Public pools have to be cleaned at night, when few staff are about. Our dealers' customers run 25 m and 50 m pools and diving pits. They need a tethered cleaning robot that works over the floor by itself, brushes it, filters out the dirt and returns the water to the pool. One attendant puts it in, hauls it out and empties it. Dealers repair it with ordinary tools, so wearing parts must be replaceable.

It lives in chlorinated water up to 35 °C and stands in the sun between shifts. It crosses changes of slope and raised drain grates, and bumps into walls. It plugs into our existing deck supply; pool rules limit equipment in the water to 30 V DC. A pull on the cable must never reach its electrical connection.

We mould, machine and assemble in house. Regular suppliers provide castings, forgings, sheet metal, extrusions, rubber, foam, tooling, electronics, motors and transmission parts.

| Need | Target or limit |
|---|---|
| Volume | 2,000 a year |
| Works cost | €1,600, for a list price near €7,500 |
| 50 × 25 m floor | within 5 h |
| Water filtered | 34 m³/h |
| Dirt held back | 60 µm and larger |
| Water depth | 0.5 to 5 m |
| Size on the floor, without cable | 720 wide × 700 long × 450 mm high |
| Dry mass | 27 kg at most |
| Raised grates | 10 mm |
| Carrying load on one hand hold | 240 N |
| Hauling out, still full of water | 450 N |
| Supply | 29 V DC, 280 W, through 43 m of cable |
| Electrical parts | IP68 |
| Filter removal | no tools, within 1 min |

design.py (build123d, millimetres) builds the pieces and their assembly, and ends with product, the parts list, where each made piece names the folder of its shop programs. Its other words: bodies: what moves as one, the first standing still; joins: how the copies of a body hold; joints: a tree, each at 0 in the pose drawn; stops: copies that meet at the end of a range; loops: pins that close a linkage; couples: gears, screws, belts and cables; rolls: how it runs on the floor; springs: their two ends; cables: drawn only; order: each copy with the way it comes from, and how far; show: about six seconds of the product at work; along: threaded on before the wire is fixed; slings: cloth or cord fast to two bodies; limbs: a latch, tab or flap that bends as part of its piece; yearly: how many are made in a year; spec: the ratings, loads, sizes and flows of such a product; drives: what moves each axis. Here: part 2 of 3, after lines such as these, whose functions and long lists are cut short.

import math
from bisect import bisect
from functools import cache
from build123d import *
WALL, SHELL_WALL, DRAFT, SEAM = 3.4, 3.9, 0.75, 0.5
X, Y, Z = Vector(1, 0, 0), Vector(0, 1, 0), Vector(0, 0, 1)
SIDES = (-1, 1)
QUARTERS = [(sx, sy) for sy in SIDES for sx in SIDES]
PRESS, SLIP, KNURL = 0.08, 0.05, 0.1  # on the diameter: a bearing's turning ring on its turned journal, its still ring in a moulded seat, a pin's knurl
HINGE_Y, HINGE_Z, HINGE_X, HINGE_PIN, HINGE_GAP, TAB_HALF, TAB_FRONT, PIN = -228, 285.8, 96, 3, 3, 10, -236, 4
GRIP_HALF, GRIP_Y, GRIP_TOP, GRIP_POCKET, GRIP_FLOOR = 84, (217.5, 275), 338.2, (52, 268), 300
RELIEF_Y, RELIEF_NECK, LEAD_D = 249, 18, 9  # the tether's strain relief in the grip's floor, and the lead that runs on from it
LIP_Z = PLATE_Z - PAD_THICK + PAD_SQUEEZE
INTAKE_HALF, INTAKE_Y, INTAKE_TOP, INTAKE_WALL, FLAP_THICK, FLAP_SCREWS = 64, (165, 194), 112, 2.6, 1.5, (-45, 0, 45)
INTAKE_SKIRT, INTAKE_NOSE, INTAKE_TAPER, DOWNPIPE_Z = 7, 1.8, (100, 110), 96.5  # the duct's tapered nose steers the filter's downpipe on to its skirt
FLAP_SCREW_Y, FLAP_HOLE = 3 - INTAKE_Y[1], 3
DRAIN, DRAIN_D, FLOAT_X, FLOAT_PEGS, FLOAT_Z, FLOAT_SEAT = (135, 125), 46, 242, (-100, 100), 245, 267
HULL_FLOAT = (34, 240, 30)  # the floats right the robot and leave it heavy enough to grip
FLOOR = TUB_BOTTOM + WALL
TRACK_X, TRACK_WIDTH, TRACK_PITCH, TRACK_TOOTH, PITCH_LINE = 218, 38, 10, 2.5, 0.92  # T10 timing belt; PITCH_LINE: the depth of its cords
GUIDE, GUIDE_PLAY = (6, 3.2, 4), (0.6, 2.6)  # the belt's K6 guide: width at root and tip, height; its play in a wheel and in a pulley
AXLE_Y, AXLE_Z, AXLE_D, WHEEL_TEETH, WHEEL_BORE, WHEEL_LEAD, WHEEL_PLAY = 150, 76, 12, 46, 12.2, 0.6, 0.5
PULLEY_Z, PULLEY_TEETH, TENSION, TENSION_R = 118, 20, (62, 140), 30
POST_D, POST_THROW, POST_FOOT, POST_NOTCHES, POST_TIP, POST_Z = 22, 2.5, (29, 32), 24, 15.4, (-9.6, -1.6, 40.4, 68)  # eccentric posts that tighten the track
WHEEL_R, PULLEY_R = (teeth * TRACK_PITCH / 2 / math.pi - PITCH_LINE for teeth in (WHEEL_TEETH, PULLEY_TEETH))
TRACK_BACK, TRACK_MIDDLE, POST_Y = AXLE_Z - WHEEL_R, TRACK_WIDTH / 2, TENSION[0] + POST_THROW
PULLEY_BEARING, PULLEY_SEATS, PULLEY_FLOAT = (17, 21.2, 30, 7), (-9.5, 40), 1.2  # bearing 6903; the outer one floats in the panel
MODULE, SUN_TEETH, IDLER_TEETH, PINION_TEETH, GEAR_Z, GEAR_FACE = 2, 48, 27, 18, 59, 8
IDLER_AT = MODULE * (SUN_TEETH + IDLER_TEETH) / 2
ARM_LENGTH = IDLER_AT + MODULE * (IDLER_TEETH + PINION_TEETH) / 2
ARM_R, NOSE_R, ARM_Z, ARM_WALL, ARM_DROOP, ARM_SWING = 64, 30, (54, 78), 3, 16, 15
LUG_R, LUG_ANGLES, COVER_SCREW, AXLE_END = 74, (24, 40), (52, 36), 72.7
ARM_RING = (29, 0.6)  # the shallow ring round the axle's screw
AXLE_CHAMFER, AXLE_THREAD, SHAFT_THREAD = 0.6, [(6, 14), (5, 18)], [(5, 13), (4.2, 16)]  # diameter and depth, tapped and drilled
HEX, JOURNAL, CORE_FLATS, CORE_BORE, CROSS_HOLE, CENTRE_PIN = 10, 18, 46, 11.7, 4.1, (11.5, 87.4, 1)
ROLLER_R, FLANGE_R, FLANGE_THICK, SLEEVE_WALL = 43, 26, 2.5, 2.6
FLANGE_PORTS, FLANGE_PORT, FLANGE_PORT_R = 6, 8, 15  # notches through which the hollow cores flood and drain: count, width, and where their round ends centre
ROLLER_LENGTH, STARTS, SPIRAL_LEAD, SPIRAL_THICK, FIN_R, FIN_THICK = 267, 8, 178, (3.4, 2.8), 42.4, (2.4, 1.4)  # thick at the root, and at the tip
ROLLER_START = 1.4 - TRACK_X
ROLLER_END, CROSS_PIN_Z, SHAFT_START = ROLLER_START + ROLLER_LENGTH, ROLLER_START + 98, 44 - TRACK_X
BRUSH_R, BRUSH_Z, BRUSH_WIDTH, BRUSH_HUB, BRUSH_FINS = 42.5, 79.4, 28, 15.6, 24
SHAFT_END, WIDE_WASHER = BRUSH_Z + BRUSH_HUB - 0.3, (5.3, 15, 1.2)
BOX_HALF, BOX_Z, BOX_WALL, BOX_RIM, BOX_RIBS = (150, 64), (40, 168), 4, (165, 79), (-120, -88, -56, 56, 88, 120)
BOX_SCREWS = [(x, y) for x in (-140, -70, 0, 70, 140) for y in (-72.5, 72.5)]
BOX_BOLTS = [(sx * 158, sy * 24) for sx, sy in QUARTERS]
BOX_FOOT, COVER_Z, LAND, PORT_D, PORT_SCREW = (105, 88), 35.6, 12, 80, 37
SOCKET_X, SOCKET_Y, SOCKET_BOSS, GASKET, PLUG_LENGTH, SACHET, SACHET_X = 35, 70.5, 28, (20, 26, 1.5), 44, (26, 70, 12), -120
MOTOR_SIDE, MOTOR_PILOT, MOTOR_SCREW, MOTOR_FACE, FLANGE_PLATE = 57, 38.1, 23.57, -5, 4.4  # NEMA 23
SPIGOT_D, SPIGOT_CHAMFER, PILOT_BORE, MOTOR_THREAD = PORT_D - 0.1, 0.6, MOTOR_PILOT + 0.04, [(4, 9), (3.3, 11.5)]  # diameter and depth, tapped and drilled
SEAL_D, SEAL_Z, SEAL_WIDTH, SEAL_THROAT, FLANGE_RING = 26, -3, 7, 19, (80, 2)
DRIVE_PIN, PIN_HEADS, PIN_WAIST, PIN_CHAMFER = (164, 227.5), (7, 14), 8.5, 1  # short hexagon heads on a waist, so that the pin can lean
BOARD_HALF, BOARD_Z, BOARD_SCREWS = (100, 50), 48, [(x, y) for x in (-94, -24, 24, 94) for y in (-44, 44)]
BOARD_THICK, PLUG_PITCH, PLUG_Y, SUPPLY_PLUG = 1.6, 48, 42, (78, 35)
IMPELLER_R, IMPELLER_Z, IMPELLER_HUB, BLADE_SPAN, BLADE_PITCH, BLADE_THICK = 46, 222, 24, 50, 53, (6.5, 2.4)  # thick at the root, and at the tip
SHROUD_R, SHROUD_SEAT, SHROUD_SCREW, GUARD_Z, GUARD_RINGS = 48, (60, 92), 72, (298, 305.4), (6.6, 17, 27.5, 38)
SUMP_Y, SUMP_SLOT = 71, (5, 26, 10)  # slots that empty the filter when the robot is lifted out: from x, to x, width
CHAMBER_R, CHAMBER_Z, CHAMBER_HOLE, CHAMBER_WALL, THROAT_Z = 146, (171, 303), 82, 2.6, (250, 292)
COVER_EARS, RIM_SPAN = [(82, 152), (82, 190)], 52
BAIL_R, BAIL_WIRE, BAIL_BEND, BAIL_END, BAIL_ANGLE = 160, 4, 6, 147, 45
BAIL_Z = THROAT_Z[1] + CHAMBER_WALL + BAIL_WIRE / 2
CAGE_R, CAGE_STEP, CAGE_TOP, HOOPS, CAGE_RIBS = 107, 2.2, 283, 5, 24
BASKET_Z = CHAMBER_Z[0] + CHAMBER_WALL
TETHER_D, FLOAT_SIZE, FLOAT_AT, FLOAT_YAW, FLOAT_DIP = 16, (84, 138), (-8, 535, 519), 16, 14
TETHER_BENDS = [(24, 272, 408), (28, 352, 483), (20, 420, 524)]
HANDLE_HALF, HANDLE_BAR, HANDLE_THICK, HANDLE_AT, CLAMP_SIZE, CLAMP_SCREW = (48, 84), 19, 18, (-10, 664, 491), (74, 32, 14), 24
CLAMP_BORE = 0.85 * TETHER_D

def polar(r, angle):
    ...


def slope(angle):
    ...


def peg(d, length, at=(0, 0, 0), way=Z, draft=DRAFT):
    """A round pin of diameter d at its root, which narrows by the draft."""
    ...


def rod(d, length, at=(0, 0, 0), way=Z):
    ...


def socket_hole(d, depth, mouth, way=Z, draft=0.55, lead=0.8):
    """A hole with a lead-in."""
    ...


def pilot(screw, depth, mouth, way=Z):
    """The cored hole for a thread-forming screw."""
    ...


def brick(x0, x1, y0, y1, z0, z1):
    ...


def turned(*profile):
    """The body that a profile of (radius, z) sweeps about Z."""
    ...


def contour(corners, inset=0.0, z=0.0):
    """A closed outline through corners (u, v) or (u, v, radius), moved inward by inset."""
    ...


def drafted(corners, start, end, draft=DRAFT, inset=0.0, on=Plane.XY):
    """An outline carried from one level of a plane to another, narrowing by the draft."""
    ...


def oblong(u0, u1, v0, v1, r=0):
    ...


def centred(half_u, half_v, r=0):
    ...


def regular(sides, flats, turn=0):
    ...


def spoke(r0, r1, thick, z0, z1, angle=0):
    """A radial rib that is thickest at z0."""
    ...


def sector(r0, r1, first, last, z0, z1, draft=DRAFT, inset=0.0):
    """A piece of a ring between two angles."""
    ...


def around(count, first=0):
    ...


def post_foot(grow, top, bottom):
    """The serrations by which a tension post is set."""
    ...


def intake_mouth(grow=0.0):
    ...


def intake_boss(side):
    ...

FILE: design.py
def intake_body(depth=0.0):
    """The duct, that far under its surface."""
    low, high = INTAKE_TAPER
    levels = [(FLOOR, INTAKE_SKIRT), (low - 0.2 * depth, INTAKE_SKIRT - (low - FLOOR) * slope(0.55)), (high - 0.4 * depth, INTAKE_NOSE), (INTAKE_TOP - depth, INTAKE_NOSE - 0.1)]
    return Solid.make_loft([contour(intake_mouth(grow - depth), 0, z) for z, grow in levels], ruled=True)


def make_intake_duct():
    bosses = [drafted(oblong(x - 3.3, x + 3.3, FLAP_SCREW_Y - 12, FLAP_SCREW_Y + 3.3, 3), INTAKE_TOP, INTAKE_TOP - 11) for x in FLAP_SCREWS]
    with BuildPart() as duct:
        add([intake_body(), *[intake_boss(side)[0] for side in SIDES]])
        add([intake_body(INTAKE_WALL).cut(*bosses), *[intake_boss(side)[1] for side in SIDES]], mode=Mode.SUBTRACT)
        add(drafted(oblong(2.5 - INTAKE_HALF, INTAKE_HALF - 2.5, 7 - INTAKE_Y[1], -1.2 - INTAKE_Y[0], 4), INTAKE_TOP - 5, INTAKE_TOP + 1, 0), mode=Mode.SUBTRACT)
        add([pilot(2.9, 9.2, (x, FLAP_SCREW_Y, INTAKE_TOP), -Z) for x in FLAP_SCREWS], mode=Mode.SUBTRACT)
    return duct.part


FLAP_OUTLINE = oblong(-INTAKE_HALF, INTAKE_HALF, -1.6 - INTAKE_Y[1], 1 - INTAKE_Y[0], 6)


def make_intake_flap():
    with BuildPart() as flap:
        add(drafted(FLAP_OUTLINE, 0, FLAP_THICK, 0))
        with Locations(*[(x, FLAP_SCREW_Y) for x in FLAP_SCREWS]):
            Hole(FLAP_HOLE / 2)
    return flap.part


def flap_stem(wall):
    """The profile of a stem whose barb snaps through a wall."""
    return [(2.4, 0), (2.4, wall), (3.2, wall), (3.2, wall + 0.6), (1.6, wall + 4), (0, wall + 4)]


def make_drain_flap():
    with BuildPart() as flap:
        add(turned((0, -3), (9, -3), (DRAIN_D / 2 + 6, -1.2), (DRAIN_D / 2 + 6, 0), *flap_stem(WALL)))
    return flap.part


def make_sump_flap():
    """Suction holds its two wings against the shroud's slots; the water in the filter bends them open."""
    with BuildPart() as flap:
        add(drafted(centred(SUMP_SLOT[1] + 2.5, SUMP_SLOT[2] / 2 + 2.5, 3), 0, -1.2, 0))
        add(turned((0, -2.4), (4, -2.4), (4.5, -0.5), (2.4, -0.5), *flap_stem(CHAMBER_Z[0] - BOX_Z[1])))
    return flap.part


def make_hull_float():
    width, length, height = HULL_FLOAT
    with BuildPart() as block:
        add(drafted(centred(width / 2, length / 2, 10), 0, height, 2))
        fillet(block.edges().group_by(Axis.Z)[-1], 3)
        for y in FLOAT_PEGS:
            add([peg(10.2, 25, (0, y, 0)), peg(18, 35, (0, y, FLOAT_SEAT - FLOAT_Z + 0.4), draft=-2)], mode=Mode.SUBTRACT)
    return block.part


def make_axle():
    half = TRACK_X + AXLE_END
    with BuildPart() as axle:
        Cylinder(AXLE_D / 2, 2 * half)
        chamfer(axle.edges().filter_by(GeomType.CIRCLE), AXLE_CHAMFER)
        add([rod(d, depth, (0, 0, end * half), Z * -end) for end in SIDES for d, depth in AXLE_THREAD], mode=Mode.SUBTRACT)
    return axle.part


def track_runs():
    """The back half of the track's pitch line, from the top of the pulley to the floor: (length, curvature) of each arc and straight."""
    pulley, wheel, bend = PULLEY_R + PITCH_LINE, WHEEL_R + PITCH_LINE, TENSION_R + TRACK_BACK - PITCH_LINE
    runs, heading = [], 0
    for (y0, z0, r0), (y1, z1, r1) in (((0, PULLEY_Z, -pulley), (*TENSION, bend)), ((*TENSION, bend), (AXLE_Y, AXLE_Z, -wheel))):
        apart = math.hypot(y1 - y0, z1 - z0)
        following = math.atan2(z1 - z0, y1 - y0) - math.asin((r1 - r0) / apart)
        runs += [((following - heading) * r0, 1 / r0), (math.sqrt(apart ** 2 - (r1 - r0) ** 2), 0)]
        heading = following
    return runs + [((math.pi + heading) * wheel, -1 / wheel), (AXLE_Y, 0)]


TRACK_HALF = sum(length for length, _ in track_runs())
TRACK_TEETH = round(2 * TRACK_HALF / TRACK_PITCH)


def on_track(s, out=0.0):
    """The point (y, z) that lies s along the track from the top of the pulley, and out from its inner face."""
    y, z, heading, left, out = 0, PULLEY_Z + PULLEY_R + PITCH_LINE, 0, abs(s), out - PITCH_LINE
    for length, bend in track_runs():
        step = min(length, left)
        chord = 2 * math.sin(step * bend / 2) / bend if bend else step
        y, z = y + chord * math.cos(heading + step * bend / 2), z + chord * math.sin(heading + step * bend / 2)
        heading, left = heading + step * bend, left - step
    return math.copysign(1, s) * (y - out * math.sin(heading)), z + out * math.cos(heading)


def track_line(out, z=0.0):
    """The closed line that runs that far out from the track's inner face."""
    edges = []
    for end in SIDES:
        s = 0
        for length, bend in track_runs():
            start, middle, stop = ((*on_track(end * (s + length * f), out), z) for f in (0, 0.5, 1))
            edges.append(Edge.make_three_point_arc(start, middle, stop) if bend else Edge.make_line(start, stop))
            s += length
    return Wire(edges)


def make_track():
    root, tip, height = GUIDE
    tooth = [(-2.65, 0), (-1.75, -TRACK_TOOTH), (1.75, -TRACK_TOOTH), (2.65, 0)]
    with BuildPart() as track:
        with BuildSketch():
            add(Face(track_line(TRACK_BACK)))
            Polygon(*[on_track((k + 0.5 - TRACK_TEETH / 2) * TRACK_PITCH + u, v) for k in range(TRACK_TEETH) for u, v in tooth][::-1], align=None, mode=Mode.SUBTRACT)
        extrude(amount=TRACK_WIDTH, dir=Z)
        with BuildPart():
            extrude(Face(track_line(1, TRACK_MIDDLE - root / 2)), amount=root, dir=Z)
            levels = ((0.5, -root / 2), (-height, -tip / 2), (-height, tip / 2), (0.5, root / 2))
            add(Solid.make_loft([track_line(out, TRACK_MIDDLE + z) for out, z in levels], ruled=True), mode=Mode.SUBTRACT)
    return track.part


def guide_groove(radius, play, reach=1):
    """The groove for the track's guide."""
    root, tip, floor = (GUIDE[0] + play) / 2, (GUIDE[1] + play) / 2, radius - GUIDE[2] - 0.6
    return turned(*[(r, TRACK_MIDDLE + side * half) for side in SIDES for r, half in ((floor, tip - 0.2), (radius, root), (radius + reach, root + 0.3))[::side]])


def spoked_rim(radius, hub, spokes, teeth=0, play=0.0):
    """A rim on a ribbed web. It is crowned by its draft; with teeth, a gap lies on X."""
    inner = radius - (TRACK_TOOTH + 3 if teeth else 3)
    gap = [(-3.4, 0), (-2, -TRACK_TOOTH - 0.4), (2, -TRACK_TOOTH - 0.4), (3.4, 0)]
    outline = [polar(radius + v, angle + math.degrees(u / radius)) for angle in around(teeth) for u, v in gap]
    with BuildPart() as rim:
        for side in SIDES:
            web, end = TRACK_MIDDLE + side * 1.5, TRACK_MIDDLE * (1 + side)
            heel = [(inner - 2.6, web), (inner - 0.3, web + side * (3 + play))] if teeth else [(inner - 0.4, web)]
            add(drafted(outline, TRACK_MIDDLE, end, 0.55) if teeth else peg(2 * radius, TRACK_MIDDLE, (0, 0, TRACK_MIDDLE), Z * side))
            add(turned((hub, end), (hub + 0.2, web), *heel, (inner, end)), mode=Mode.SUBTRACT)
            add([spoke(hub - 0.5, inner + 0.5, 2.2, web, end - side * 2, angle) for angle in around(spokes, 4)])
        if teeth:
            add(guide_groove(radius, play), mode=Mode.SUBTRACT)
    return rim.part


def make_wheel():
    """It runs wet on the axle, in a plain bore."""
    web = TRACK_MIDDLE + 1.5
    with BuildPart() as wheel:
        add(spoked_rim(WHEEL_R, 9.2, 9, WHEEL_TEETH, GUIDE_PLAY[0]))
        add(turned((13.9, web), (17.4, web), (16.93, GEAR_Z - 0.3), (14.4, GEAR_Z - 0.3)))
        add([sector(14.5, 16.8, angle - 28, angle + 28, GEAR_Z - 0.3, GEAR_Z + 7) for angle in around(3)])
        add(socket_hole(WHEEL_BORE, TRACK_WIDTH, (0, 0, 0), Z, 0, WHEEL_LEAD), mode=Mode.SUBTRACT)
    return wheel.part


def make_drive_pulley():
    bore, width = PULLEY_BEARING[0] + PRESS, PULLEY_BEARING[3]
    near, far = PULLEY_SEATS
    with BuildPart() as pulley:
        add(spoked_rim(PULLEY_R, 9, 5, PULLEY_TEETH, GUIDE_PLAY[1]))
        add(turned((0, -14), (8, -14), (bore / 2, near - 1), (bore / 2, near + width), (9.3, near + width), (9.55, TRACK_MIDDLE), (9.3, far), (bore / 2, far), (bore / 2, far + width - 0.6), (bore / 2 - 0.5, far + width), (0, far + width)))
        add([drafted(regular(6, HEX + 0.7), -14, 10, 0.55), peg(13.4, 2, (0, 0, -14), draft=40), peg(11.6, 34, (0, 0, far + width), -Z, 0.55)], mode=Mode.SUBTRACT)
    return pulley.part


def make_tension_roller():
    low, high = POST_Z[1] + 0.6, POST_Z[2] - 0.4
    with BuildPart() as roller:
        add([spoked_rim(TENSION_R, 13.6, 6), turned((0, low), (13.8, low), (14, TRACK_MIDDLE), (13.75, high), (0, high))])
        add(socket_hole(POST_D + 0.3, high - low, (0, 0, low), lead=0.5), mode=Mode.SUBTRACT)
    return roller.part


def make_tension_post():
    """Its foot sits in the tub and its tip in the side panel. The roller's journal is off centre, so that each notch moves it."""
    foot, shoulder, neck, tip = POST_Z
    with BuildPart() as post:
        add([post_foot(0, shoulder, foot), peg(POST_D, neck - shoulder, (POST_THROW, 0, shoulder), draft=0.55), peg(POST_TIP, tip - neck, (0, 0, neck), draft=0.55)])
        chamfer(post.edges().group_by(Axis.Z)[-1], 1)
        add([peg(POST_FOOT[0] - 5, shoulder - foot - 3, (0, 0, foot)), peg(POST_D - 6, neck - foot - 3, (POST_THROW, 0, foot), draft=0.55), peg(POST_TIP - 6, tip - neck + 4, (0, 0, tip), -Z, 0.55)], mode=Mode.SUBTRACT)
    return post.part


def drive_pin_profile():
    """What the lathe leaves of the hexagon bar: (radius, z)."""
    length, r, waist = DRIVE_PIN[1] - DRIVE_PIN[0], HEX / 2 + 1, PIN_WAIST / 2
    near, far, run = PIN_HEADS[0], length - PIN_HEADS[1], 4
    return [(r - 1.5 * PIN_CHAMFER, 0), (r, 1.5 * PIN_CHAMFER), (r, near - 1), (waist, near - 1 + run), (waist, far + 1 - run), (r, far + 1), (r, length - 1.5 * PIN_CHAMFER), (r - 1.5 * PIN_CHAMFER, length)]


def make_drive_pin():
    length = DRIVE_PIN[1] - DRIVE_PIN[0]
    with BuildPart() as pin:
        add(drafted(regular(6, HEX), 0, length, 0))
        add(turned((0, 0), *drive_pin_profile(), (0, length)), mode=Mode.INTERSECT)
    return pin.part


def gear_outline(teeth):
    """Involute teeth of 20 degrees with backlash; a tooth lies on X."""
    pitch = MODULE * teeth / 2
    base, root, tip = pitch * math.cos(math.radians(20)), pitch - 1.25 * MODULE, pitch + MODULE
    unwound = lambda r: math.degrees(math.tan(a := math.acos(min(base / r, 1))) - a)
    half = lambda r: math.degrees((math.pi * MODULE / 4 - 0.09 * MODULE) / pitch) + unwound(pitch) - unwound(r)
    low, edges = max(base, root), []
    for angle in around(teeth):
        for way in SIDES:
            edges.append(Edge.make_three_point_arc(*[polar(r, angle + way * half(r)) for r in (low, (low + tip) / 2, tip)]))
            if low > root:
                edges.append(Edge.make_line(polar(root, angle + way * half(low)), polar(low, angle + way * half(low))))
        edges.append(Edge.make_line(polar(tip, angle - half(tip)), polar(tip, angle + half(tip))))
        edges.append(Edge.make_line(polar(root, angle + half(low)), polar(root, angle + 360 / teeth - half(low))))
    return Face(Wire(edges))


def gear_blank(teeth, hub):
    """A toothed rim on a web, cored from the outer side."""
    rim = MODULE * (teeth / 2 - 1.25) - 2.8
    with BuildPart() as gear:
        extrude(gear_outline(teeth), amount=GEAR_FACE, dir=Z)
        add(turned((hub + 0.1, 3), (rim - 0.1, 3), (rim, GEAR_FACE), (hub, GEAR_FACE)), mode=Mode.SUBTRACT)
    return gear.part


def make_sun_gear():
    with BuildPart() as gear:
        add([gear_blank(SUN_TEETH, 12), peg(24, 1.7, (0, 0, GEAR_FACE))])
        add([spoke(11.5, 43.5, 2, 2.5, GEAR_FACE - 0.5, angle) for angle in around(3, 60)] + [spoke(21, 43.5, 2, 2.5, GEAR_FACE - 0.5, angle) for angle in around(3)])
        add([peg(JOURNAL + 0.2, 12, (0, 0, -1), draft=-0.55), *[sector(14.35, 16.95, angle - 28.6, angle + 28.6, -1, 4, 0) for angle in around(3)]], mode=Mode.SUBTRACT)
    return gear.part


def make_idler_gear():
    with BuildPart() as gear:
        add([gear_blank(IDLER_TEETH, 8), peg(16, 3.7, (0, 0, GEAR_FACE)), peg(16, 1.7, way=-Z)])
        add(peg(10.4, 15, (0, 0, -2), draft=0.55), mode=Mode.SUBTRACT)
    return gear.part


def make_pinion():
    inner, outer = GEAR_Z - ROLLER_END - FLANGE_THICK - 0.15, BRUSH_Z - GEAR_Z - GEAR_FACE
    with BuildPart() as gear:
        add([gear_blank(PINION_TEETH, JOURNAL / 2), peg(JOURNAL, outer, (0, 0, GEAR_FACE), draft=0.55), peg(JOURNAL, inner, way=-Z, draft=0.55)])
        add([drafted(regular(6, HEX + 0.1), 7, end, -0.55) for end in (-7, 22)], mode=Mode.SUBTRACT)
    return gear.part


def teardrop(inset, z):
    big, small = ARM_R - inset, NOSE_R - inset
    touch = math.degrees(math.acos((ARM_R - NOSE_R) / ARM_LENGTH))
    a, b, c, d = (Vector(x + polar(r, angle)[0], polar(r, angle)[1], z) for x, r, angle in ((0, big, touch), (0, big, -touch), (ARM_LENGTH, small, -touch), (ARM_LENGTH, small, touch)))
    return Wire([Edge.make_three_point_arc(a, (-big, 0, z), b), Edge.make_line(b, c), Edge.make_three_point_arc(c, (ARM_LENGTH + small, 0, z), d), Edge.make_line(d, a)])


def arm_body(inset, z0, z1):
    return Solid.make_loft([teardrop(inset + (z - ARM_Z[0]) * slope(1), z) for z in (z0, z1)], ruled=True)


def arm_slots():
    """Drain slots in the arm's nose."""
    on = Plane((ARM_LENGTH, 0, 0), Y, X)
    slots = [oblong(-6, 6, z, z + 2.4) for z in (61, 69)] + [oblong(side * 19.5 - 4, side * 19.5 + 4, 64, 67) for side in SIDES]
    return [drafted(slot, NOSE_R + 1, 12 if abs(slot[0][0]) > 9 else 24, 1, -0.1, on) for slot in slots]


ARM_LUGS = [(180 + side * LUG_ANGLES[side < 0], 180 + side * LUG_ANGLES[side > 0]) for side in SIDES]


def make_arm_housing():
    back, face = ARM_Z
    roof = face - ARM_WALL
    with BuildPart() as arm:
        add(arm_body(0, back, face))
        fillet(arm.edges().group_by(Axis.Z)[-1], 4.5)
        add([sector(ARM_R - 2, LUG_R, *lug, back, face - 6, 1) for lug in ARM_LUGS])
        with BuildPart(mode=Mode.SUBTRACT) as room:
            add(arm_body(ARM_WALL, back - 1, roof))
            fillet(room.edges().group_by(Axis.Z)[-1], 1.5)
            add([sector(ARM_R - 7, LUG_R, *lug, back - 1, face - 9, 1, 2.6) for lug in ARM_LUGS])
        add(turned((0, roof + 1), (12.6, roof + 1), (12.4, roof - 6), (JOURNAL / 2, roof - 6), (8.7, TRACK_WIDTH + 0.8), (8.3, TRACK_WIDTH + 0.3), (0, TRACK_WIDTH + 0.3)))
        add([peg(14.4, 4, (IDLER_AT, 0, roof), -Z), peg(JOURNAL + 6, roof - GEAR_Z - GEAR_FACE - 0.3, (ARM_LENGTH, 0, roof), -Z)])
        for side in SIDES:
            at = (COVER_SCREW[0], side * COVER_SCREW[1], back + ARM_WALL)
            add(peg(7.4, roof - at[2], at, draft=-DRAFT))
            add(pilot(3.5, roof - at[2], at), mode=Mode.SUBTRACT)
        add([peg(*ARM_RING, (0, 0, face), -Z, 20), peg(19.4, 6, (0, 0, face), -Z, 1), peg(AXLE_D + 0.25, 35, (0, 0, roof - 2), -Z, -0.55), peg(9.4, 4, (IDLER_AT, 0, face), -Z, 1), rod(4.6, 12, (IDLER_AT, 0, roof - 6)),
             peg(JOURNAL + 0.3, 12, (ARM_LENGTH, 0, GEAR_Z + GEAR_FACE), draft=0.55), *arm_slots()], mode=Mode.SUBTRACT)
    return arm.part


def make_arm_cover():
    back, inner = ARM_Z[0], ARM_Z[0] + ARM_WALL
    with BuildPart() as cover:
        add(arm_body(ARM_WALL + 0.2, back, inner))
        add([peg(10.1, 14, (IDLER_AT, 0, inner), draft=0.55), peg(JOURNAL + 6, GEAR_Z - 0.3 - inner, (ARM_LENGTH, 0, inner))])
        add([rod(34.3, 5, (0, 0, back - 1)), peg(JOURNAL + 0.2, 9, (ARM_LENGTH, 0, back - 1), draft=-0.55), pilot(4.2, 15, (IDLER_AT, 0, inner + 14), -Z)], mode=Mode.SUBTRACT)
        add([rod(3.9, 5, (COVER_SCREW[0], side * COVER_SCREW[1], back - 1)) for side in SIDES], mode=Mode.SUBTRACT)
    return cover.part


def core_section():
    with BuildSketch() as section:
        Polygon(*regular(8, CORE_FLATS), align=None)
        Polygon(*regular(8, CORE_FLATS - 4.8), align=None, mode=Mode.SUBTRACT)
        Circle(CORE_BORE / 2 + 2.6)
        for angle in SIDES:
            Rectangle(CORE_FLATS - 2, 2, rotation=45 * angle)
        Circle(CORE_BORE / 2, mode=Mode.SUBTRACT)
    return section.sketch


def make_roller_core():
    with BuildPart() as core:
        extrude(core_section(), amount=ROLLER_LENGTH)
        add(rod(PIN, CORE_FLATS + 2, (-CORE_FLATS / 2 - 1, 0, CROSS_PIN_Z - ROLLER_START), X), mode=Mode.SUBTRACT)
    return core.part


SHAFT_LENGTH = SHAFT_END - SHAFT_START


def make_roller_shaft():
    with BuildPart() as shaft:
        add(drafted(regular(6, HEX), 0, SHAFT_LENGTH, 0))
        add([*[rod(d, depth, (0, 0, SHAFT_LENGTH), -Z) for d, depth in SHAFT_THREAD], rod(CROSS_HOLE, 20, (-10, 0, CROSS_PIN_Z - SHAFT_START), X)], mode=Mode.SUBTRACT)
    return shaft.part


def make_centre_pin():
    with BuildPart() as pin:
        Cylinder(CENTRE_PIN[0] / 2, CENTRE_PIN[1])
        chamfer(pin.edges().filter_by(GeomType.CIRCLE), CENTRE_PIN[2])
    return pin.part


def make_roller_flange():
    with BuildPart() as flange:
        with BuildSketch():
            Circle(FLANGE_R)
            Circle(CORE_BORE / 2 + 0.1, mode=Mode.SUBTRACT)
            with PolarLocations(FLANGE_R, FLANGE_PORTS, 180 / FLANGE_PORTS):
                SlotCenterToCenter(2 * (FLANGE_R - FLANGE_PORT_R), FLANGE_PORT, mode=Mode.SUBTRACT)
        extrude(amount=FLANGE_THICK)
    return flange.part

def helicoid(r0, r1, angles, low, high):
    """A twisted blade between two radii, whose lower and upper faces are given by angle."""
    walls = [Wire.make_polygon([(*polar(r, a), z) for r, z in ((r0, low(a)), (r1, low(a)), (r1, high(a)), (r0, high(a)))]) for a in angles]
    return Solid.make_loft(walls)


def roller_brush(hand):
    """A sleeve with unbroken spiral ribs, crossed by straight fins."""
    root, turn = CORE_FLATS / 2 + 1, hand * 360 * ROLLER_LENGTH / SPIRAL_LEAD
    (thick, thin), (foot, edge) = ([v / 2 for v in pair] for pair in (SPIRAL_THICK, FIN_THICK))
    tip = math.sqrt(ROLLER_R ** 2 - thin ** 2)
    spiral = Solid.extrude_linear_with_rotation(Face(contour([(root + 2, -thick), (tip, -thin), (tip, thin), (root + 2, thick)])), (0, 0, 0), Z * ROLLER_LENGTH, turn)
    with BuildPart() as brush:
        with BuildSketch():
            Circle(CORE_FLATS / 2 + SLEEVE_WALL + 1)
            with PolarLocations(0, STARTS, 180 / STARTS):
                Polygon((root, -foot), (FIN_R, -edge), (FIN_R, edge), (root, foot), align=None)
        extrude(amount=ROLLER_LENGTH)
        add([spiral.rotate(Axis.Z, angle) for angle in around(STARTS)])
        levels = ((0, 1.6), (2, 0), (ROLLER_LENGTH - 2, 0), (ROLLER_LENGTH, 1.6))
        add(Solid.make_loft([contour(regular(8, CORE_FLATS + lead), 0, z) for z, lead in levels], ruled=True), mode=Mode.SUBTRACT)
    return brush.part


def make_right_hand_brush():
    return roller_brush(1)


def make_left_hand_brush():
    return roller_brush(-1)


def make_side_brush():
    def fin(half):
        edge = [(14, 0), (BRUSH_R, 0, 2), (BRUSH_R, BRUSH_WIDTH, 7), (24, BRUSH_WIDTH, 8), (14, BRUSH_HUB + 8)]
        return contour(edge).transform_shape(Plane((0, half, 0), X, -Y).reverse_transform)

    with BuildPart() as brush:
        add(Solid.extrude(Face(fin(-2)), Y * 4))
        add(drafted([(10, -1.15), (BRUSH_R + 1, -0.75), (BRUSH_R + 1, 0.75), (10, 1.15)], 0, BRUSH_WIDTH + 1, 0.55), mode=Mode.INTERSECT)
        add([brush.part.rotate(Axis.Z, angle) for angle in around(BRUSH_FINS)[1:]])
        add(turned((0, 0), (33, 0), (33, 2.6), (16.6, 2.6), (16.2, BRUSH_HUB + 8), (13.4, BRUSH_HUB + 8), (13.2, 3), (9, 3), (8.8, BRUSH_HUB), (0, BRUSH_HUB)))
        add(drafted(regular(6, HEX + 0.4), 0, BRUSH_HUB + 1, 0.55), mode=Mode.SUBTRACT)
    return brush.part


def port_plane(side):
    """The seat of a motor flange: at an end of the box, or on its top."""
    return Plane((side * (BOX_HALF[0] + LAND), 0, PULLEY_Z), Y, X * side) if side else Plane.XY.offset(BOX_Z[1] + LAND)


def port_holes(side):
    holes = [peg(PORT_D + 0.2, LAND + 7, way=-Z), peg(PORT_D + 2.8 * FLANGE_RING[1], 0.75 * FLANGE_RING[1], way=-Z), *[pilot(4.2, LAND + 0.5, (sx * PORT_SCREW, sy * PORT_SCREW, 0), -Z) for sx, sy in QUARTERS]]
    return [hole.moved(Location(port_plane(side))) for hole in holes]


def box_body(depth=0.0):
    with BuildPart() as body:
        add(drafted(centred(*BOX_HALF, 10), BOX_Z[0] - depth, BOX_Z[1] - depth, 0.55, depth))
        fillet(body.edges().group_by(Axis.Z)[-1], max(2 - depth, 1))
    return body.part


def make_motor_box():
    foot, top = BOX_Z
    with BuildPart() as room:
        add(box_body(BOX_WALL))
        add([drafted(oblong(x - 1.7, x + 1.7, -70, 70), top, foot + 14, 0.52) for x in BOX_RIBS], mode=Mode.SUBTRACT)
        add(drafted(centred(BOX_HALF[0] - 12, BOX_HALF[1] - 12, 4), foot - 1, top - 14, 0.75))
    with BuildPart() as box:
        add([box_body(), drafted(centred(*BOX_RIM, 14), foot, foot + 3.8, 1), drafted(centred(*BOX_RIM, 14), foot + 3.8, foot + 4.2, 88.4, 0.3)])
        for side in (-1, 0, 1):
            land = [peg(PORT_D + 8.8, LAND + 3, way=-Z, draft=-DRAFT), *[peg(8.4, LAND + 3, (sx * PORT_SCREW, sy * PORT_SCREW, 0), -Z, -DRAFT) for sx, sy in QUARTERS]]
            add([solid.moved(Location(port_plane(side))) for solid in land])
        add([peg(8.8, 15, (x, y, foot)) for x, y in BOX_SCREWS] + [peg(8.8, LAND, (side * SHROUD_SCREW, 0, top)) for side in SIDES])
        add(peg(SOCKET_BOSS, 10, (SOCKET_X, SOCKET_Y, PULLEY_Z), -Y, -DRAFT))
        add(room.part, mode=Mode.SUBTRACT)
        add([hole for side in (-1, 0, 1) for hole in port_holes(side)], mode=Mode.SUBTRACT)
        add([pilot(4.2, 12.6, (x, y, foot)) for x, y in BOX_SCREWS] + [pilot(4.2, LAND + 1.7, (side * SHROUD_SCREW, 0, top + LAND), -Z) for side in SIDES], mode=Mode.SUBTRACT)
        add([rod(GASKET[0], 14, (SOCKET_X, SOCKET_Y, PULLEY_Z), -Y), *[peg(5.6, 5, (x, y, foot)) for x, y in BOX_BOLTS]], mode=Mode.SUBTRACT)
    return box.part


def cover_seal_path(inset=0.0):
    return contour(centred(BOX_HALF[0] + 0.5, BOX_HALF[1] - 0.5, 12), inset)


def make_box_cover():
    top = BOX_Z[0]
    with BuildPart() as cover:
        with BuildSketch(Plane.XY.offset(COVER_Z)):
            RectangleRounded(2 * BOX_RIM[0], 2 * BOX_RIM[1], 14)
            with GridLocations(2 * BOX_FOOT[0], 0, 2, 1):
                SlotCenterToCenter(2 * BOX_FOOT[1], 18, rotation=90)
        extrude(amount=top - COVER_Z, taper=1)
        # A rib under the seal and a lip inside it keep the edge straight; the lip also centres the box and keeps the leads off the seal
        for outline, start, end in ((centred(BOX_HALF[0] + 2, BOX_HALF[1] + 1, 13.5), COVER_Z, COVER_Z - 11), (centred(BOX_HALF[0] - BOX_WALL - 0.4, BOX_HALF[1] - BOX_WALL - 0.4, 6), top, top + 10)):
            add(drafted(outline, start, end).cut(drafted(outline, start, end, -DRAFT, 3)))
        add([drafted(oblong(x - 1.4, x + 1.4, -63, 63), COVER_Z, COVER_Z - 10) for x in range(-120, 121, 40)] + [drafted(oblong(-150, 150, y - 1.4, y + 1.4), COVER_Z, COVER_Z - 9) for y in (-30, 30)])
        # Two forks over the tub's front feet line the motors up with the pulleys
        fork = Solid.make_loft([contour(oblong(-3.5, 3.5, near, far), 0, COVER_Z - z) for z, near, far in ((0, 5.15, 7.8), (3, 5.25, 7.7), (4, 6.1, 7.65))], ruled=True)
        add([fork.rotate(Axis.Z, angle).moved(Location((side * BOX_FOOT[0], -BOX_FOOT[1]))) for side in SIDES for angle in (0, 180)])
        add([peg(7.2, BOARD_Z - top, (x, y, top)) for x, y in BOARD_SCREWS])
        fence = centred(SACHET[0] / 2 - 0.6, SACHET[1] / 2 - 0.6, 4)
        add(drafted(fence, top, top + 10, inset=-2.4).cut(drafted(fence, top, top + 10, -DRAFT)).moved(Location((SACHET_X, 0))))
        extrude(Face(cover_seal_path(-2), [cover_seal_path(2)]).moved(Location((0, 0, top))), amount=2.3, dir=-Z, mode=Mode.SUBTRACT)
        add([pilot(2.9, 9, (x, y, BOARD_Z), -Z) for x, y in BOARD_SCREWS], mode=Mode.SUBTRACT)
        add([rod(4.6, 6, (x, y, COVER_Z - 1)) for x, y in BOX_SCREWS] + [rod(5.4, 6, (x, y, COVER_Z - 1)) for x, y in BOX_BOLTS + [(sx * BOX_FOOT[0], sy * BOX_FOOT[1]) for sx, sy in QUARTERS]], mode=Mode.SUBTRACT)
    return cover.part


def make_cover_seal():
    path = cover_seal_path()
    with BuildPart() as seal:
        with BuildSketch(Plane(path @ 0, z_dir=path % 0)):
            Circle(1.5)
        sweep(path=path)
    return seal.part


def flange_bore():
    """The seats of the motor's pilot and of the shaft seal: (radius, z)."""
    pilot_r, seal_r = PILOT_BORE / 2, SEAL_D / 2
    return [(pilot_r + 0.4, MOTOR_FACE), (pilot_r, MOTOR_FACE + 0.4), (pilot_r, SEAL_Z), (seal_r + 0.5, SEAL_Z), (seal_r, SEAL_Z + 1), (seal_r, SEAL_Z + SEAL_WIDTH), (SEAL_THROAT / 2, SEAL_Z + SEAL_WIDTH)]


def make_motor_flange():
    """A dished plate of steel: the motor's face lies on one side of it and the water on the other, which cools the motor."""
    top, floor, r = SEAL_Z + SEAL_WIDTH + 2.5, MOTOR_FACE + 4, SPIGOT_D / 2
    with BuildPart() as flange:
        with BuildSketch():
            Circle(PORT_D / 2 + 6)
            for angle in SIDES:
                SlotCenterToCenter(2 * math.sqrt(2) * PORT_SCREW, 13, rotation=45 * angle)
        extrude(amount=FLANGE_PLATE)
        add(turned((0, MOTOR_FACE), (r - SPIGOT_CHAMFER, MOTOR_FACE), (r, MOTOR_FACE + SPIGOT_CHAMFER), (r, 0), (0, 0)))
        add(turned((21, floor), (r - 5, floor), (r - 3, FLANGE_PLATE), (16, FLANGE_PLATE), (16, floor + 3)), mode=Mode.SUBTRACT)
        add(rod(32, top - FLANGE_PLATE, (0, 0, FLANGE_PLATE)))
        for sx, sy in QUARTERS:
            x, y = sx * MOTOR_SCREW, sy * MOTOR_SCREW
            add(peg(10, 11, (x, y, floor), draft=2))
            add([*[rod(d, depth, (x, y, MOTOR_FACE)) for d, depth in MOTOR_THREAD], rod(4.8, 6, (sx * PORT_SCREW, sy * PORT_SCREW, -1))], mode=Mode.SUBTRACT)
        add(turned((0, MOTOR_FACE), *flange_bore(), (SEAL_THROAT / 2, top), (0, top)), mode=Mode.SUBTRACT)
    return flange.part


def motor_case(length, shaft):
    with BuildPart() as case:
        add([drafted(centred(MOTOR_SIDE / 2, MOTOR_SIDE / 2, 5), 0, -5, 0), rod(MOTOR_PILOT, 1.6), rod(MOTOR_SIDE - 1, length, way=-Z)])
        chamfer(case.edges().group_by(Axis.Z)[0], 2)
        add([rod(5, 7, (sx * MOTOR_SCREW, sy * MOTOR_SCREW, -6)) for sx, sy in QUARTERS] + [rod(shaft + 0.1, 42, (0, 0, 2), -Z)], mode=Mode.SUBTRACT)
    return case.part


def make_gearmotor():
    return motor_case(122, 15)


def make_gearmotor_output():
    end = 18 - MOTOR_FACE
    with BuildPart() as shaft:
        add(rod(15, 39.9 + end, (0, 0, -39.9)))
        chamfer(shaft.edges().group_by(Axis.Z)[-1], 0.8)
        add([drafted(regular(6, HEX + 0.2), end, end - 16.5, 0), peg(12.4, 1.3, (0, 0, end), -Z, 45)], mode=Mode.SUBTRACT)
    return shaft.part


def make_pump_motor():
    return motor_case(100, 10)


PUMP_FACE = BOX_Z[1] + LAND + MOTOR_FACE
HUB_BORE = IMPELLER_HUB - 3


def make_pump_shaft():
    seat = IMPELLER_Z - PUMP_FACE
    with BuildPart() as shaft:
        add(rod(10, 39.9 + seat + HUB_BORE, (0, 0, -39.9)))
        add([brick(4, 6, -5, 5, seat, seat + HUB_BORE), rod(4, 13, (0, 0, seat + HUB_BORE), -Z)], mode=Mode.SUBTRACT)
    return shaft.part


def lip_seal(shaft):
    rubber = SEAL_D / 2 + 0.15
    with BuildPart() as seal:
        add(turned((shaft / 2, 0), (rubber, 0), (rubber, SEAL_WIDTH), (SEAL_D / 2 - 1.6, SEAL_WIDTH), (SEAL_D / 2 - 1.6, 2), (shaft / 2 + 2, 2), (shaft / 2 + 2, 6),
                   (shaft / 2, 6), (shaft / 2, 5), (shaft / 2 + 0.8, 3), (shaft / 2, 1)))
    return seal.part


def make_drive_seal():
    return lip_seal(15)


def make_pump_seal():
    return lip_seal(10)


def blade_height(angle):
    return 8 + BLADE_PITCH * angle / 360


def blade_ramp(radius, past):
    """What lies under the middle of a blade, and that many degrees past its edges."""
    return helicoid(7, radius, [(BLADE_SPAN + 2 * past) * k / 6 - past for k in range(7)], lambda a: -2, blade_height)


def blade_section(angle):
    """A cut along a radius. The blade thins to its edges and to its tip."""
    root, tip = (thick / 2 * (0.45 + 0.55 * math.sin(math.pi * angle / BLADE_SPAN)) for thick in BLADE_THICK)
    return Wire.make_polygon([(*polar(r, angle), blade_height(angle) + z) for r, z in ((7.5, -root), (IMPELLER_R, -tip), (IMPELLER_R, tip), (7.5, root))])


def make_impeller():
    """It lifts the water when it turns clockwise, seen from above."""
    blade = Solid.make_loft([blade_section(BLADE_SPAN * k / 6) for k in range(7)])
    root = blade_ramp(10, -1) & peg(17.4, IMPELLER_HUB, draft=-0.55)
    with BuildPart() as impeller:
        add([peg(17, IMPELLER_HUB), *[solid.rotate(Axis.Z, angle) for solid in (blade, root) for angle in around(3)]])
        bore = peg(10.44, HUB_BORE, draft=0.52).cut(drafted(oblong(4.23, 6, -5, 5), 0, HUB_BORE, -0.52))
        add([bore, rod(4.4, IMPELLER_HUB)], mode=Mode.SUBTRACT)
    return impeller.part


def make_shroud():
    foot, top = BOX_Z[1], LIP_Z
    r, seat = SHROUD_R, foot + LAND
    with BuildPart() as shroud:
        add([turned((r + 1, IMPELLER_Z - 2), (r + 3.6, IMPELLER_Z - 2), (r + 2.2, top), (r - 0.4, top), (r - 0.6, GUARD_Z[0]), (r + 0.2, IMPELLER_Z + 3)),
             turned((SHROUD_SEAT[0], foot), (SHROUD_SEAT[1], foot), (SHROUD_SEAT[1], CHAMBER_Z[0]), (SHROUD_SEAT[0], CHAMBER_Z[0]))])
        levels = [(foot + 1, SHROUD_SEAT[0] + 0.2, 76, 1.9), (IMPELLER_Z - 2, r + 3.5, 68, 1.4), (IMPELLER_Z + 30, r + 2, r + 3.6, 1.05)]
        leg = Solid.make_loft([contour(oblong(r0, r1, -half, half), 0, z) for z, r0, r1, half in levels], ruled=True)
        add([leg.rotate(Axis.Z, angle) for first in (0, 180) for angle in (first + 24, first + 60, first + 120, first + 156)])
        add([spoke(6, r + 0.6, 2.4, *GUARD_Z, angle) for angle in around(12)])
        add([turned((ring - 1.2, GUARD_Z[0]), (ring + 1.2, GUARD_Z[0]), (ring + 1.1, GUARD_Z[1]), (ring - 1.1, GUARD_Z[1])) for ring in GUARD_RINGS])
        slots = [oblong(*sorted((sx * SUMP_SLOT[0], sx * SUMP_SLOT[1])), sy * SUMP_Y - SUMP_SLOT[2] / 2, sy * SUMP_Y + SUMP_SLOT[2] / 2, 2) for sx, sy in QUARTERS]
        add([*[drafted(slot, CHAMBER_Z[0], foot, 1) for slot in slots], *[rod(5, 5, (0, end * SUMP_Y, foot - 1)) for end in SIDES]], mode=Mode.SUBTRACT)
        for side in SIDES:
            at = (side * SHROUD_SCREW, 0, foot)
            add(peg(14.4, LAND + 3, at))
            add([peg(9.3, seat - foot, at), rod(4.6, 20, at)], mode=Mode.SUBTRACT)
    return shroud.part


def make_board():
    with BuildPart() as board:
        with BuildSketch():
            RectangleRounded(2 * BOARD_HALF[0], 2 * BOARD_HALF[1], 3)
            with Locations(*BOARD_SCREWS):
                Circle(1.6, mode=Mode.SUBTRACT)
        extrude(amount=BOARD_THICK)
    return board.part


def make_desiccant():
    with BuildPart() as sachet:
        Box(*SACHET, align=(Align.CENTER, Align.CENTER, Align.MIN))
        fillet(sachet.edges(), 4)
    return sachet.part


def chamber_radius(z):
    return CHAMBER_R - (CHAMBER_Z[1] - z) * slope(1)


PIPE_GROW = INTAKE_SKIRT + 0.1
PIPE_SPREAD = PIPE_GROW + (THROAT_Z[0] - DOWNPIPE_Z) * slope(0.55)


def throat(grow=0.0):
    """The downpipe that sits on an intake duct, and the passage from its top into the chamber."""
    low, top = THROAT_Z
    pipe = drafted(intake_mouth(PIPE_GROW + grow), DOWNPIPE_Z - (0 if grow else 1), low, -0.55)
    spread = PIPE_SPREAD + grow
    half, far = INTAKE_HALF + spread, INTAKE_Y[1] + spread
    return [pipe, drafted([(-half, -far, 5 + spread), (half, -far, 5 + spread), (half, -118), (-half, -118)], low - grow, top + (0 if grow else 20), -0.55)]


def bail_tab(angle):
    return drafted(oblong(CHAMBER_R + 2.4, CHAMBER_R + 5.6, -7, 7), CHAMBER_Z[1] - 1, BAIL_Z - 6).rotate(Axis.Z, angle)


def make_filter_chamber():
    floor, top = CHAMBER_Z
    with BuildPart() as chamber:
        add(turned((0, floor), (chamber_radius(floor) - 3, floor), (chamber_radius(floor + 3), floor + 3), (CHAMBER_R, top), (0, top)))
        add([sector(CHAMBER_R - 1, CHAMBER_R + 5.6, angle - RIM_SPAN, angle + RIM_SPAN, top - 3, top, 0) for angle in (0, 180)])
        for angle in (0, 180):
            add([solid.rotate(Axis.Z, angle) for solid in throat(CHAMBER_WALL)] + [bail_tab(BAIL_ANGLE + angle)])
        for x, y in COVER_EARS:
            for sx, sy in QUARTERS:
                add(drafted(oblong(*sorted((sx * (x - 8), sx * (x + 3.4))), sy * y - 3.2, sy * y + 3.2, 3), THROAT_Z[1], THROAT_Z[1] - 8))
                add(pilot(2.9, 9, (sx * x, sy * y, THROAT_Z[1]), -Z), mode=Mode.SUBTRACT)
        inner = chamber_radius(BASKET_Z) - CHAMBER_WALL
        add(turned((0, floor - 1), (CHAMBER_HOLE, floor - 1), (CHAMBER_HOLE + 0.2, floor + 9), (CHAMBER_HOLE + 2.4, floor + 9), (CHAMBER_HOLE + 2.6, BASKET_Z), (inner - 2, BASKET_Z),
                   (inner, BASKET_Z + 2), (CHAMBER_R - CHAMBER_WALL, top), (0, top)), mode=Mode.SUBTRACT)
        add([solid.rotate(Axis.Z, angle) for solid in throat() for angle in (0, 180)], mode=Mode.SUBTRACT)
        add([rod(BAIL_WIRE + 0.3, 5, (*polar(CHAMBER_R + 1.5, angle), BAIL_Z), Vector(*polar(1, angle))) for angle in (BAIL_ANGLE, BAIL_ANGLE + 180)], mode=Mode.SUBTRACT)
    return chamber.part


def make_duct_cover():
    z, spread = THROAT_Z[1], PIPE_SPREAD + 3
    with BuildPart() as cover:
        with BuildSketch(Plane.XY.offset(z)):
            with Locations((0, -INTAKE_Y[1] - spread)):
                RectangleRounded(2 * (INTAKE_HALF + spread), 104, 15, align=(Align.CENTER, Align.MIN))
            for x, y in COVER_EARS:
                with Locations((0, -y)):
                    SlotCenterToCenter(2 * x, 9)
                with Locations((x, -y), (-x, -y)):
                    Circle(1.6, mode=Mode.SUBTRACT)
            Circle(CHAMBER_R + 0.2, mode=Mode.SUBTRACT)
        extrude(amount=CHAMBER_WALL)
        with BuildPart():
            add(turned((CHAMBER_R - CHAMBER_WALL, z), (CHAMBER_R + 0.6, z), (CHAMBER_R + 0.3, CHAMBER_Z[1]), (CHAMBER_R - CHAMBER_WALL + 0.2, CHAMBER_Z[1])))
            add(drafted(oblong(-INTAKE_HALF - PIPE_SPREAD, INTAKE_HALF + PIPE_SPREAD, -160, -100), z, CHAMBER_Z[1]), mode=Mode.INTERSECT)
    return cover.part


def hoop(k):
    """Inner radius and underside of the basket's hoops, each a step wider than the last."""
    return CAGE_R + CAGE_STEP * k, BASKET_Z + (CAGE_TOP - BASKET_Z) * k / (HOOPS + 1)


def cage_rib(k):
    """The rib from a hoop to the next. It is widest along the line on which the mould shuts."""
    (r0, z0), (r1, z1) = hoop(k), hoop(k + 1)
    foot, head = [(r0, 0.65), (r0 + 1.95, 1.6), (r0 + 2.4, 1.38)], [(r1 - 0.45, 1.35), (r1 + 0.05, 1.6), (r1 + 2, 0.65)]
    return Solid.make_loft([contour([*half, *[(r, -y) for r, y in half[::-1]]], 0, z) for half, z in ((foot, z0 + 3), (head, z1))], ruled=True)


def make_filter_basket():
    (r0, z0), (r1, z1), top = hoop(0), hoop(HOOPS + 1), CHAMBER_Z[1]
    with BuildPart() as basket:
        add(turned((CHAMBER_HOLE + 3, z0), (r0 + 2, z0), (r0 + 2, z0 + 3), (CHAMBER_HOLE + 3, z0 + 3)))
        lips = [corner for r in (CHAMBER_R + 1, r1 + 7.2) for corner in ((r, top + 3), (r - 0.4, LIP_Z), (r - 1.8, LIP_Z), (r - 2.2, top + 3))]
        add(turned((r1, z1), (r1 + 2.6, z1), (r1 + 5.6, top - 1), (r1 + 6.6, top), (CHAMBER_R + 1, top), *lips, (r1 + 3, top + 0.5)))
        add([turned((r, z), (r + 1.9, z), (r + 1.9, z + 3), (r, z + 3)) for r, z in map(hoop, range(1, HOOPS + 1))])
        add([rib.rotate(Axis.Z, angle) for rib in map(cage_rib, range(HOOPS + 1)) for angle in around(CAGE_RIBS)])
        with BuildSketch(Plane.XY.offset(top - 1)):
            for angle in (0, 180):
                SlotArc(Edge.make_three_point_arc(*[polar(135, angle + a) for a in (-11, 0, 11)]), 13)
        extrude(amount=6, mode=Mode.SUBTRACT)
    return basket.part


def make_filter_mesh():
    (r0, z0), (r1, z1) = hoop(0), hoop(HOOPS + 1)
    with BuildPart() as mesh:
        add(turned((r0 + 2.25, z0 + 3), (r0 + 2.65, z0 + 3), (r1 + 2.4, z1), (r1 + 2, z1)))
    return mesh.part


def make_cartridge():
    inner, outer, height, pleats = CHAMBER_HOLE + 4, CAGE_R - 2.5, LIP_Z - BASKET_Z - 7.5, 60
    zigzag = lambda shift: [polar((outer - 1, inner + 4)[k % 2] - shift, 180 * k / pleats) for k in range(2 * pleats)]
    with BuildPart() as cartridge:
        with BuildSketch(Plane.XY.offset(8)):
            Polygon(*zigzag(0), align=None)
            Polygon(*zigzag(2.6), align=None, mode=Mode.SUBTRACT)
        extrude(amount=height - 16)
        add([turned((inner, z), (outer, z), (outer, z + 8), (inner, z + 8)) for z in (0, height - 8)])
        add(turned((inner + 7, height), (inner + 11, height), (inner + 10, height + 4.5), (inner + 8, height + 4.5)))  # the lip that presses into the pad
    return cartridge.part


BAIL_LEAD = math.degrees(math.asin(BAIL_BEND / (BAIL_R - BAIL_BEND)))
BAIL_KNEE = polar(BAIL_R - BAIL_BEND, BAIL_LEAD)[0]


def make_bail():
    with BuildPart() as bail:
        with BuildLine() as path:
            leg = Line((BAIL_END, 0), (BAIL_KNEE, 0))
            knee = JernArc(leg @ 1, leg % 1, BAIL_BEND, 90 + BAIL_LEAD)
            bow = JernArc(knee @ 1, knee % 1, BAIL_R, 180 - 2 * BAIL_LEAD)
            other = JernArc(bow @ 1, bow % 1, BAIL_BEND, 90 + BAIL_LEAD)
            Line(other @ 1, (-BAIL_END, 0))
        with BuildSketch(Plane.YZ.offset(BAIL_END)):
            Circle(BAIL_WIRE / 2)
        sweep(path=path.line)
    return bail.part


FLOAT_WAY = Y.rotate(Axis.X, -FLOAT_DIP).rotate(Axis.Z, FLOAT_YAW)
TETHER_END = Vector(HANDLE_AT) + Y * 24


def make_tether():
    """The first stretch of the floating cable, from its moulded-on strain relief to beyond the handle's clamp."""
    neck = RELIEF_NECK / 2
    relief = turned((0, -16), (LEAD_D / 2 + 0.5, -16), (neck, -7), (neck + 4, -7), (neck + 4, -3.1), (neck, -3.1), (neck, 0), (neck + 4, 0), (neck + 4, 3.5), (neck + 2, 5), (TETHER_D / 2 + 0.6, 30), (0, 30))
    with BuildPart() as tether:
        with BuildLine() as path:
            plug = Line((0, RELIEF_Y, GRIP_FLOOR + 10), (0, RELIEF_Y, GRIP_FLOOR + 34))
            through = Line(*[Vector(FLOAT_AT) + FLOAT_WAY * end * (FLOAT_SIZE[1] / 2 - 1) for end in SIDES])
            clamped = Line(Vector(HANDLE_AT) - Y * 18, TETHER_END)
            Spline(plug @ 1, *TETHER_BENDS, through @ 0, tangents=(Z, FLOAT_WAY))
            Spline(through @ 1, clamped @ 0, tangents=(FLOAT_WAY, Y))
        with BuildSketch(Plane(plug @ 0, z_dir=Z)):
            Circle(TETHER_D / 2)
        sweep(path=path.line)
        add(relief.moved(Location((0, RELIEF_Y, GRIP_FLOOR))))
    return tether.part


def make_cable_float():
    with BuildPart() as egg:
        with BuildSketch(Plane.XZ):
            Ellipse(FLOAT_SIZE[0] / 2, FLOAT_SIZE[1] / 2)
            with Locations((TETHER_D / 2 - 0.3, 0)):
                Rectangle(FLOAT_SIZE[0], FLOAT_SIZE[1] - 4, align=(Align.MIN, Align.CENTER), mode=Mode.INTERSECT)
        revolve()
    return egg.part


HANDLE_FRAME, HANDLE_WINDOW = centred(*HANDLE_HALF, 12), centred(HANDLE_HALF[0] - HANDLE_BAR, HANDLE_HALF[1] - HANDLE_BAR, 6)


def make_handle():
    frame, window, half = HANDLE_FRAME, HANDLE_WINDOW, HANDLE_THICK / 2
    with BuildPart() as handle:
        add(drafted(frame, -half, half))
        add(drafted(window, -half, half, -DRAFT), mode=Mode.SUBTRACT)
        fillet(handle.edges().group_by(Axis.Z)[-1], 4)
        with BuildPart(mode=Mode.SUBTRACT):
            add(drafted(frame, -half, half - 3, inset=3))
            add(drafted(window, -half, half - 3, -DRAFT, -3), mode=Mode.SUBTRACT)
            add([drafted(oblong(-60, 60, y - 1.1, y + 1.1), half, -half + 1, 0.55) for end in SIDES for y in (end * (CLAMP_SCREW - 6), end * (CLAMP_SCREW + 6), end * 55)], mode=Mode.SUBTRACT)
        add([rod(5.5, HANDLE_BAR + 2, (-HANDLE_HALF[0] - 1, end * CLAMP_SCREW, 0), X) for end in SIDES], mode=Mode.SUBTRACT)
        add([rod(6, 20, (11 - HANDLE_HALF[0], end * (HANDLE_HALF[1] - 11), -10)) for end in SIDES], mode=Mode.SUBTRACT)
    return handle.part


def make_clamp_half():
    length, width, height = CLAMP_SIZE
    with BuildPart() as clamp:
        add(drafted(centred(length / 2, width / 2, 10), 0, height))
        fillet(clamp.edges().group_by(Axis.Z)[-1], 2)
        with BuildPart(mode=Mode.SUBTRACT):
            add(drafted(centred(length / 2, width / 2, 10), 0, height - 3, inset=2.8))
            add([peg(10.4, height, (end * CLAMP_SCREW, 0, 0), draft=-DRAFT) for end in SIDES] + [drafted(oblong(-length / 2, length / 2, y - 1.1, y + 1.1), height, 0, 0.55) for y in (-8, 8)], mode=Mode.SUBTRACT)
        add([rod(CLAMP_BORE, width + 2, (0, -width / 2 - 1, 0), Y), *[peg(5.7, height, (end * CLAMP_SCREW, 0, 0), draft=0.55) for end in SIDES]], mode=Mode.SUBTRACT)
    return clamp.part


def make_tether_socket():
    """It is screwed into the motor box, so that its terminals are in the dry."""
    with BuildPart() as socket:
        add([turned((0, -18), (7, -18), (7, -12), (9.4, -12), (10, -11.4), (10, 0), (12, 0), (12, 17.4), (11.4, 18), (0, 18)), drafted(regular(6, 27), 0, 4, 0)])
        add(socket_hole(16, 12, (0, 0, 18), -Z, 0), mode=Mode.SUBTRACT)
    return socket.part


def make_tether_plug():
    with BuildPart() as plug:
        add(turned((0, 6.5), (7.3, 6.5), (7.9, 7.1), (7.9, 18), (12, 18), (12, 6), (15, 6), (15, 22), (10, 23), (9.5, 32), (LEAD_D / 2 + 1, PLUG_LENGTH), (0, PLUG_LENGTH)))
        add([rod(3, 18, (*polar(15.7, angle), 5)) for angle in around(12)], mode=Mode.SUBTRACT)
    return plug.part


def pan_screw(d, length, head, height, point):
    with BuildPart() as screw:
        add(turned((0, -length), (d / 2 - point / 2, -length), (d / 2, point - length), (d / 2, 0), (head / 2, 0), (head / 2, height * 0.55), (head / 3, height), (0, height)))
        add([brick(-head * a, head * a, -head * b, head * b, height * 0.4, height) for a, b in ((0.26, 0.05), (0.05, 0.26))], mode=Mode.SUBTRACT)
    return screw.part


def tapping_screw(d, length):
    return pan_screw(d, length, 1.9 * d, 0.83 * d, 0.8 * d)


def make_axle_screw():
    with BuildPart() as screw:
        add(turned((0, -12), (2.4, -12), (3, -11.4), (3, 0), (5.25, 0), (5.25, 0.5), (4.7, 1.4), (2.5, 3.3), (0, 3.3)))
        add(drafted(regular(6, 4), 1.2, 3.3, 0), mode=Mode.SUBTRACT)
    return screw.part


def lock_nut():
    with BuildPart() as nut:
        add([drafted(regular(6, 8), 0, 4.7, 0), rod(7.2, 6.2)])
        Hole(2.5)
    return nut.part


def ring(bore, outside, width):
    with BuildPart() as part:
        add(rod(outside, width))
        Hole(bore / 2)
    return part.part


def dowel(d, length):
    with BuildPart() as pin:
        add(rod(d, length))
        chamfer(pin.edges().filter_by(GeomType.CIRCLE), 0.4)
    return pin.part


def knurled_pin(d, length, knurl=0.4):
    """The knurl starts that far from the end that goes in last."""
    with BuildPart() as pin:
        add([dowel(d, length), rod(d + KNURL, 3, (0, 0, knurl))])
    return pin.part


def race(bore, outside, width):
    with BuildPart() as part:
        add(ring(bore, outside, width))
        chamfer(part.edges().filter_by(GeomType.CIRCLE), 0.3)
    return part.part


def make_flange_seal():
    with BuildPart() as seal:
        Torus(sum(FLANGE_RING) / 2, FLANGE_RING[1] / 2)
    return seal.part


# Places. Corners count front right, front left, rear right, rear left; the robot's right is -x.
CORNERS = ["front right", "front left", "rear right", "rear left"]
HANDS = {-1: "right", 1: "left"}


def on_side(side, y, z, toward=Y):
    return Location(Plane((side * TRACK_X, y, z), toward, X * side))


def arm_way(end):
    return Vector(0, end * math.cos(math.radians(ARM_DROOP)), -math.sin(math.radians(ARM_DROOP)))


def wheel_turn(side, end):
    """How far a wheel is turned against its arm, so that it takes the track's teeth."""
    tooth = round((TRACK_HALF - AXLE_Y - 1.5 * WHEEL_R) / TRACK_PITCH) + 0.5
    y, z = on_track(end * tooth * TRACK_PITCH)
    gap = Vector(0, y - end * AXLE_Y, z - AXLE_Z)
    return math.degrees(math.atan2(arm_way(end).cross(gap).X * side, arm_way(end).dot(gap)))


def meshed(turn, driver, follower):
    return 180 + (180 - turn * driver) / follower


ARMS = [on_side(side, end * AXLE_Y, AXLE_Z, arm_way(end)) for side, end in QUARTERS]
WHEEL_TURNS = [wheel_turn(*corner) for corner in QUARTERS]
IDLER_TURNS = [meshed(turn, SUN_TEETH, IDLER_TEETH) for turn in WHEEL_TURNS]
WHEELS = [arm * Rot(0, 0, turn) for arm, turn in zip(ARMS, WHEEL_TURNS)]
IDLERS = [arm * Pos(IDLER_AT, 0) * Rot(0, 0, turn) for arm, turn in zip(ARMS, IDLER_TURNS)]
ROLLERS = [arm * Pos(ARM_LENGTH, 0) * Rot(0, 0, meshed(turn, IDLER_TEETH, PINION_TEETH)) for arm, turn in zip(ARMS, IDLER_TURNS)]
PULLEYS = [on_side(side, 0, PULLEY_Z, Z) * Rot(0, 0, 180 / PULLEY_TEETH) for side in SIDES]
TENSIONERS = [on_side(side, end * TENSION[0], TENSION[1]) for side, end in QUARTERS]
POSTS = [on_side(side, end * POST_Y, TENSION[1], Y * -end) for side, end in QUARTERS]
PORTS = [Location(port_plane(side)) for side in (*SIDES, 0)]
ROLLER_AXES = [Vector(0, *tuple(ROLLERS[k].position)[1:]) for k in (0, 2)]
ENDS = [Rot(0, 0, 0), Rot(0, 0, 180)]
FLOAT_SEATS = [Pos(side * FLOAT_X, y, FLOAT_SEAT) for side in SIDES for y in FLOAT_PEGS]
HANDLE = Location(Plane(HANDLE_AT, X, Y)) * Pos(HANDLE_HALF[0] + CLAMP_SIZE[2], 0)
CLAMP_X = -HANDLE_HALF[0] - CLAMP_SIZE[2]
SOCKET_SEAT = Vector(SOCKET_X, SOCKET_Y + 0.8 * GASKET[2], PULLEY_Z)
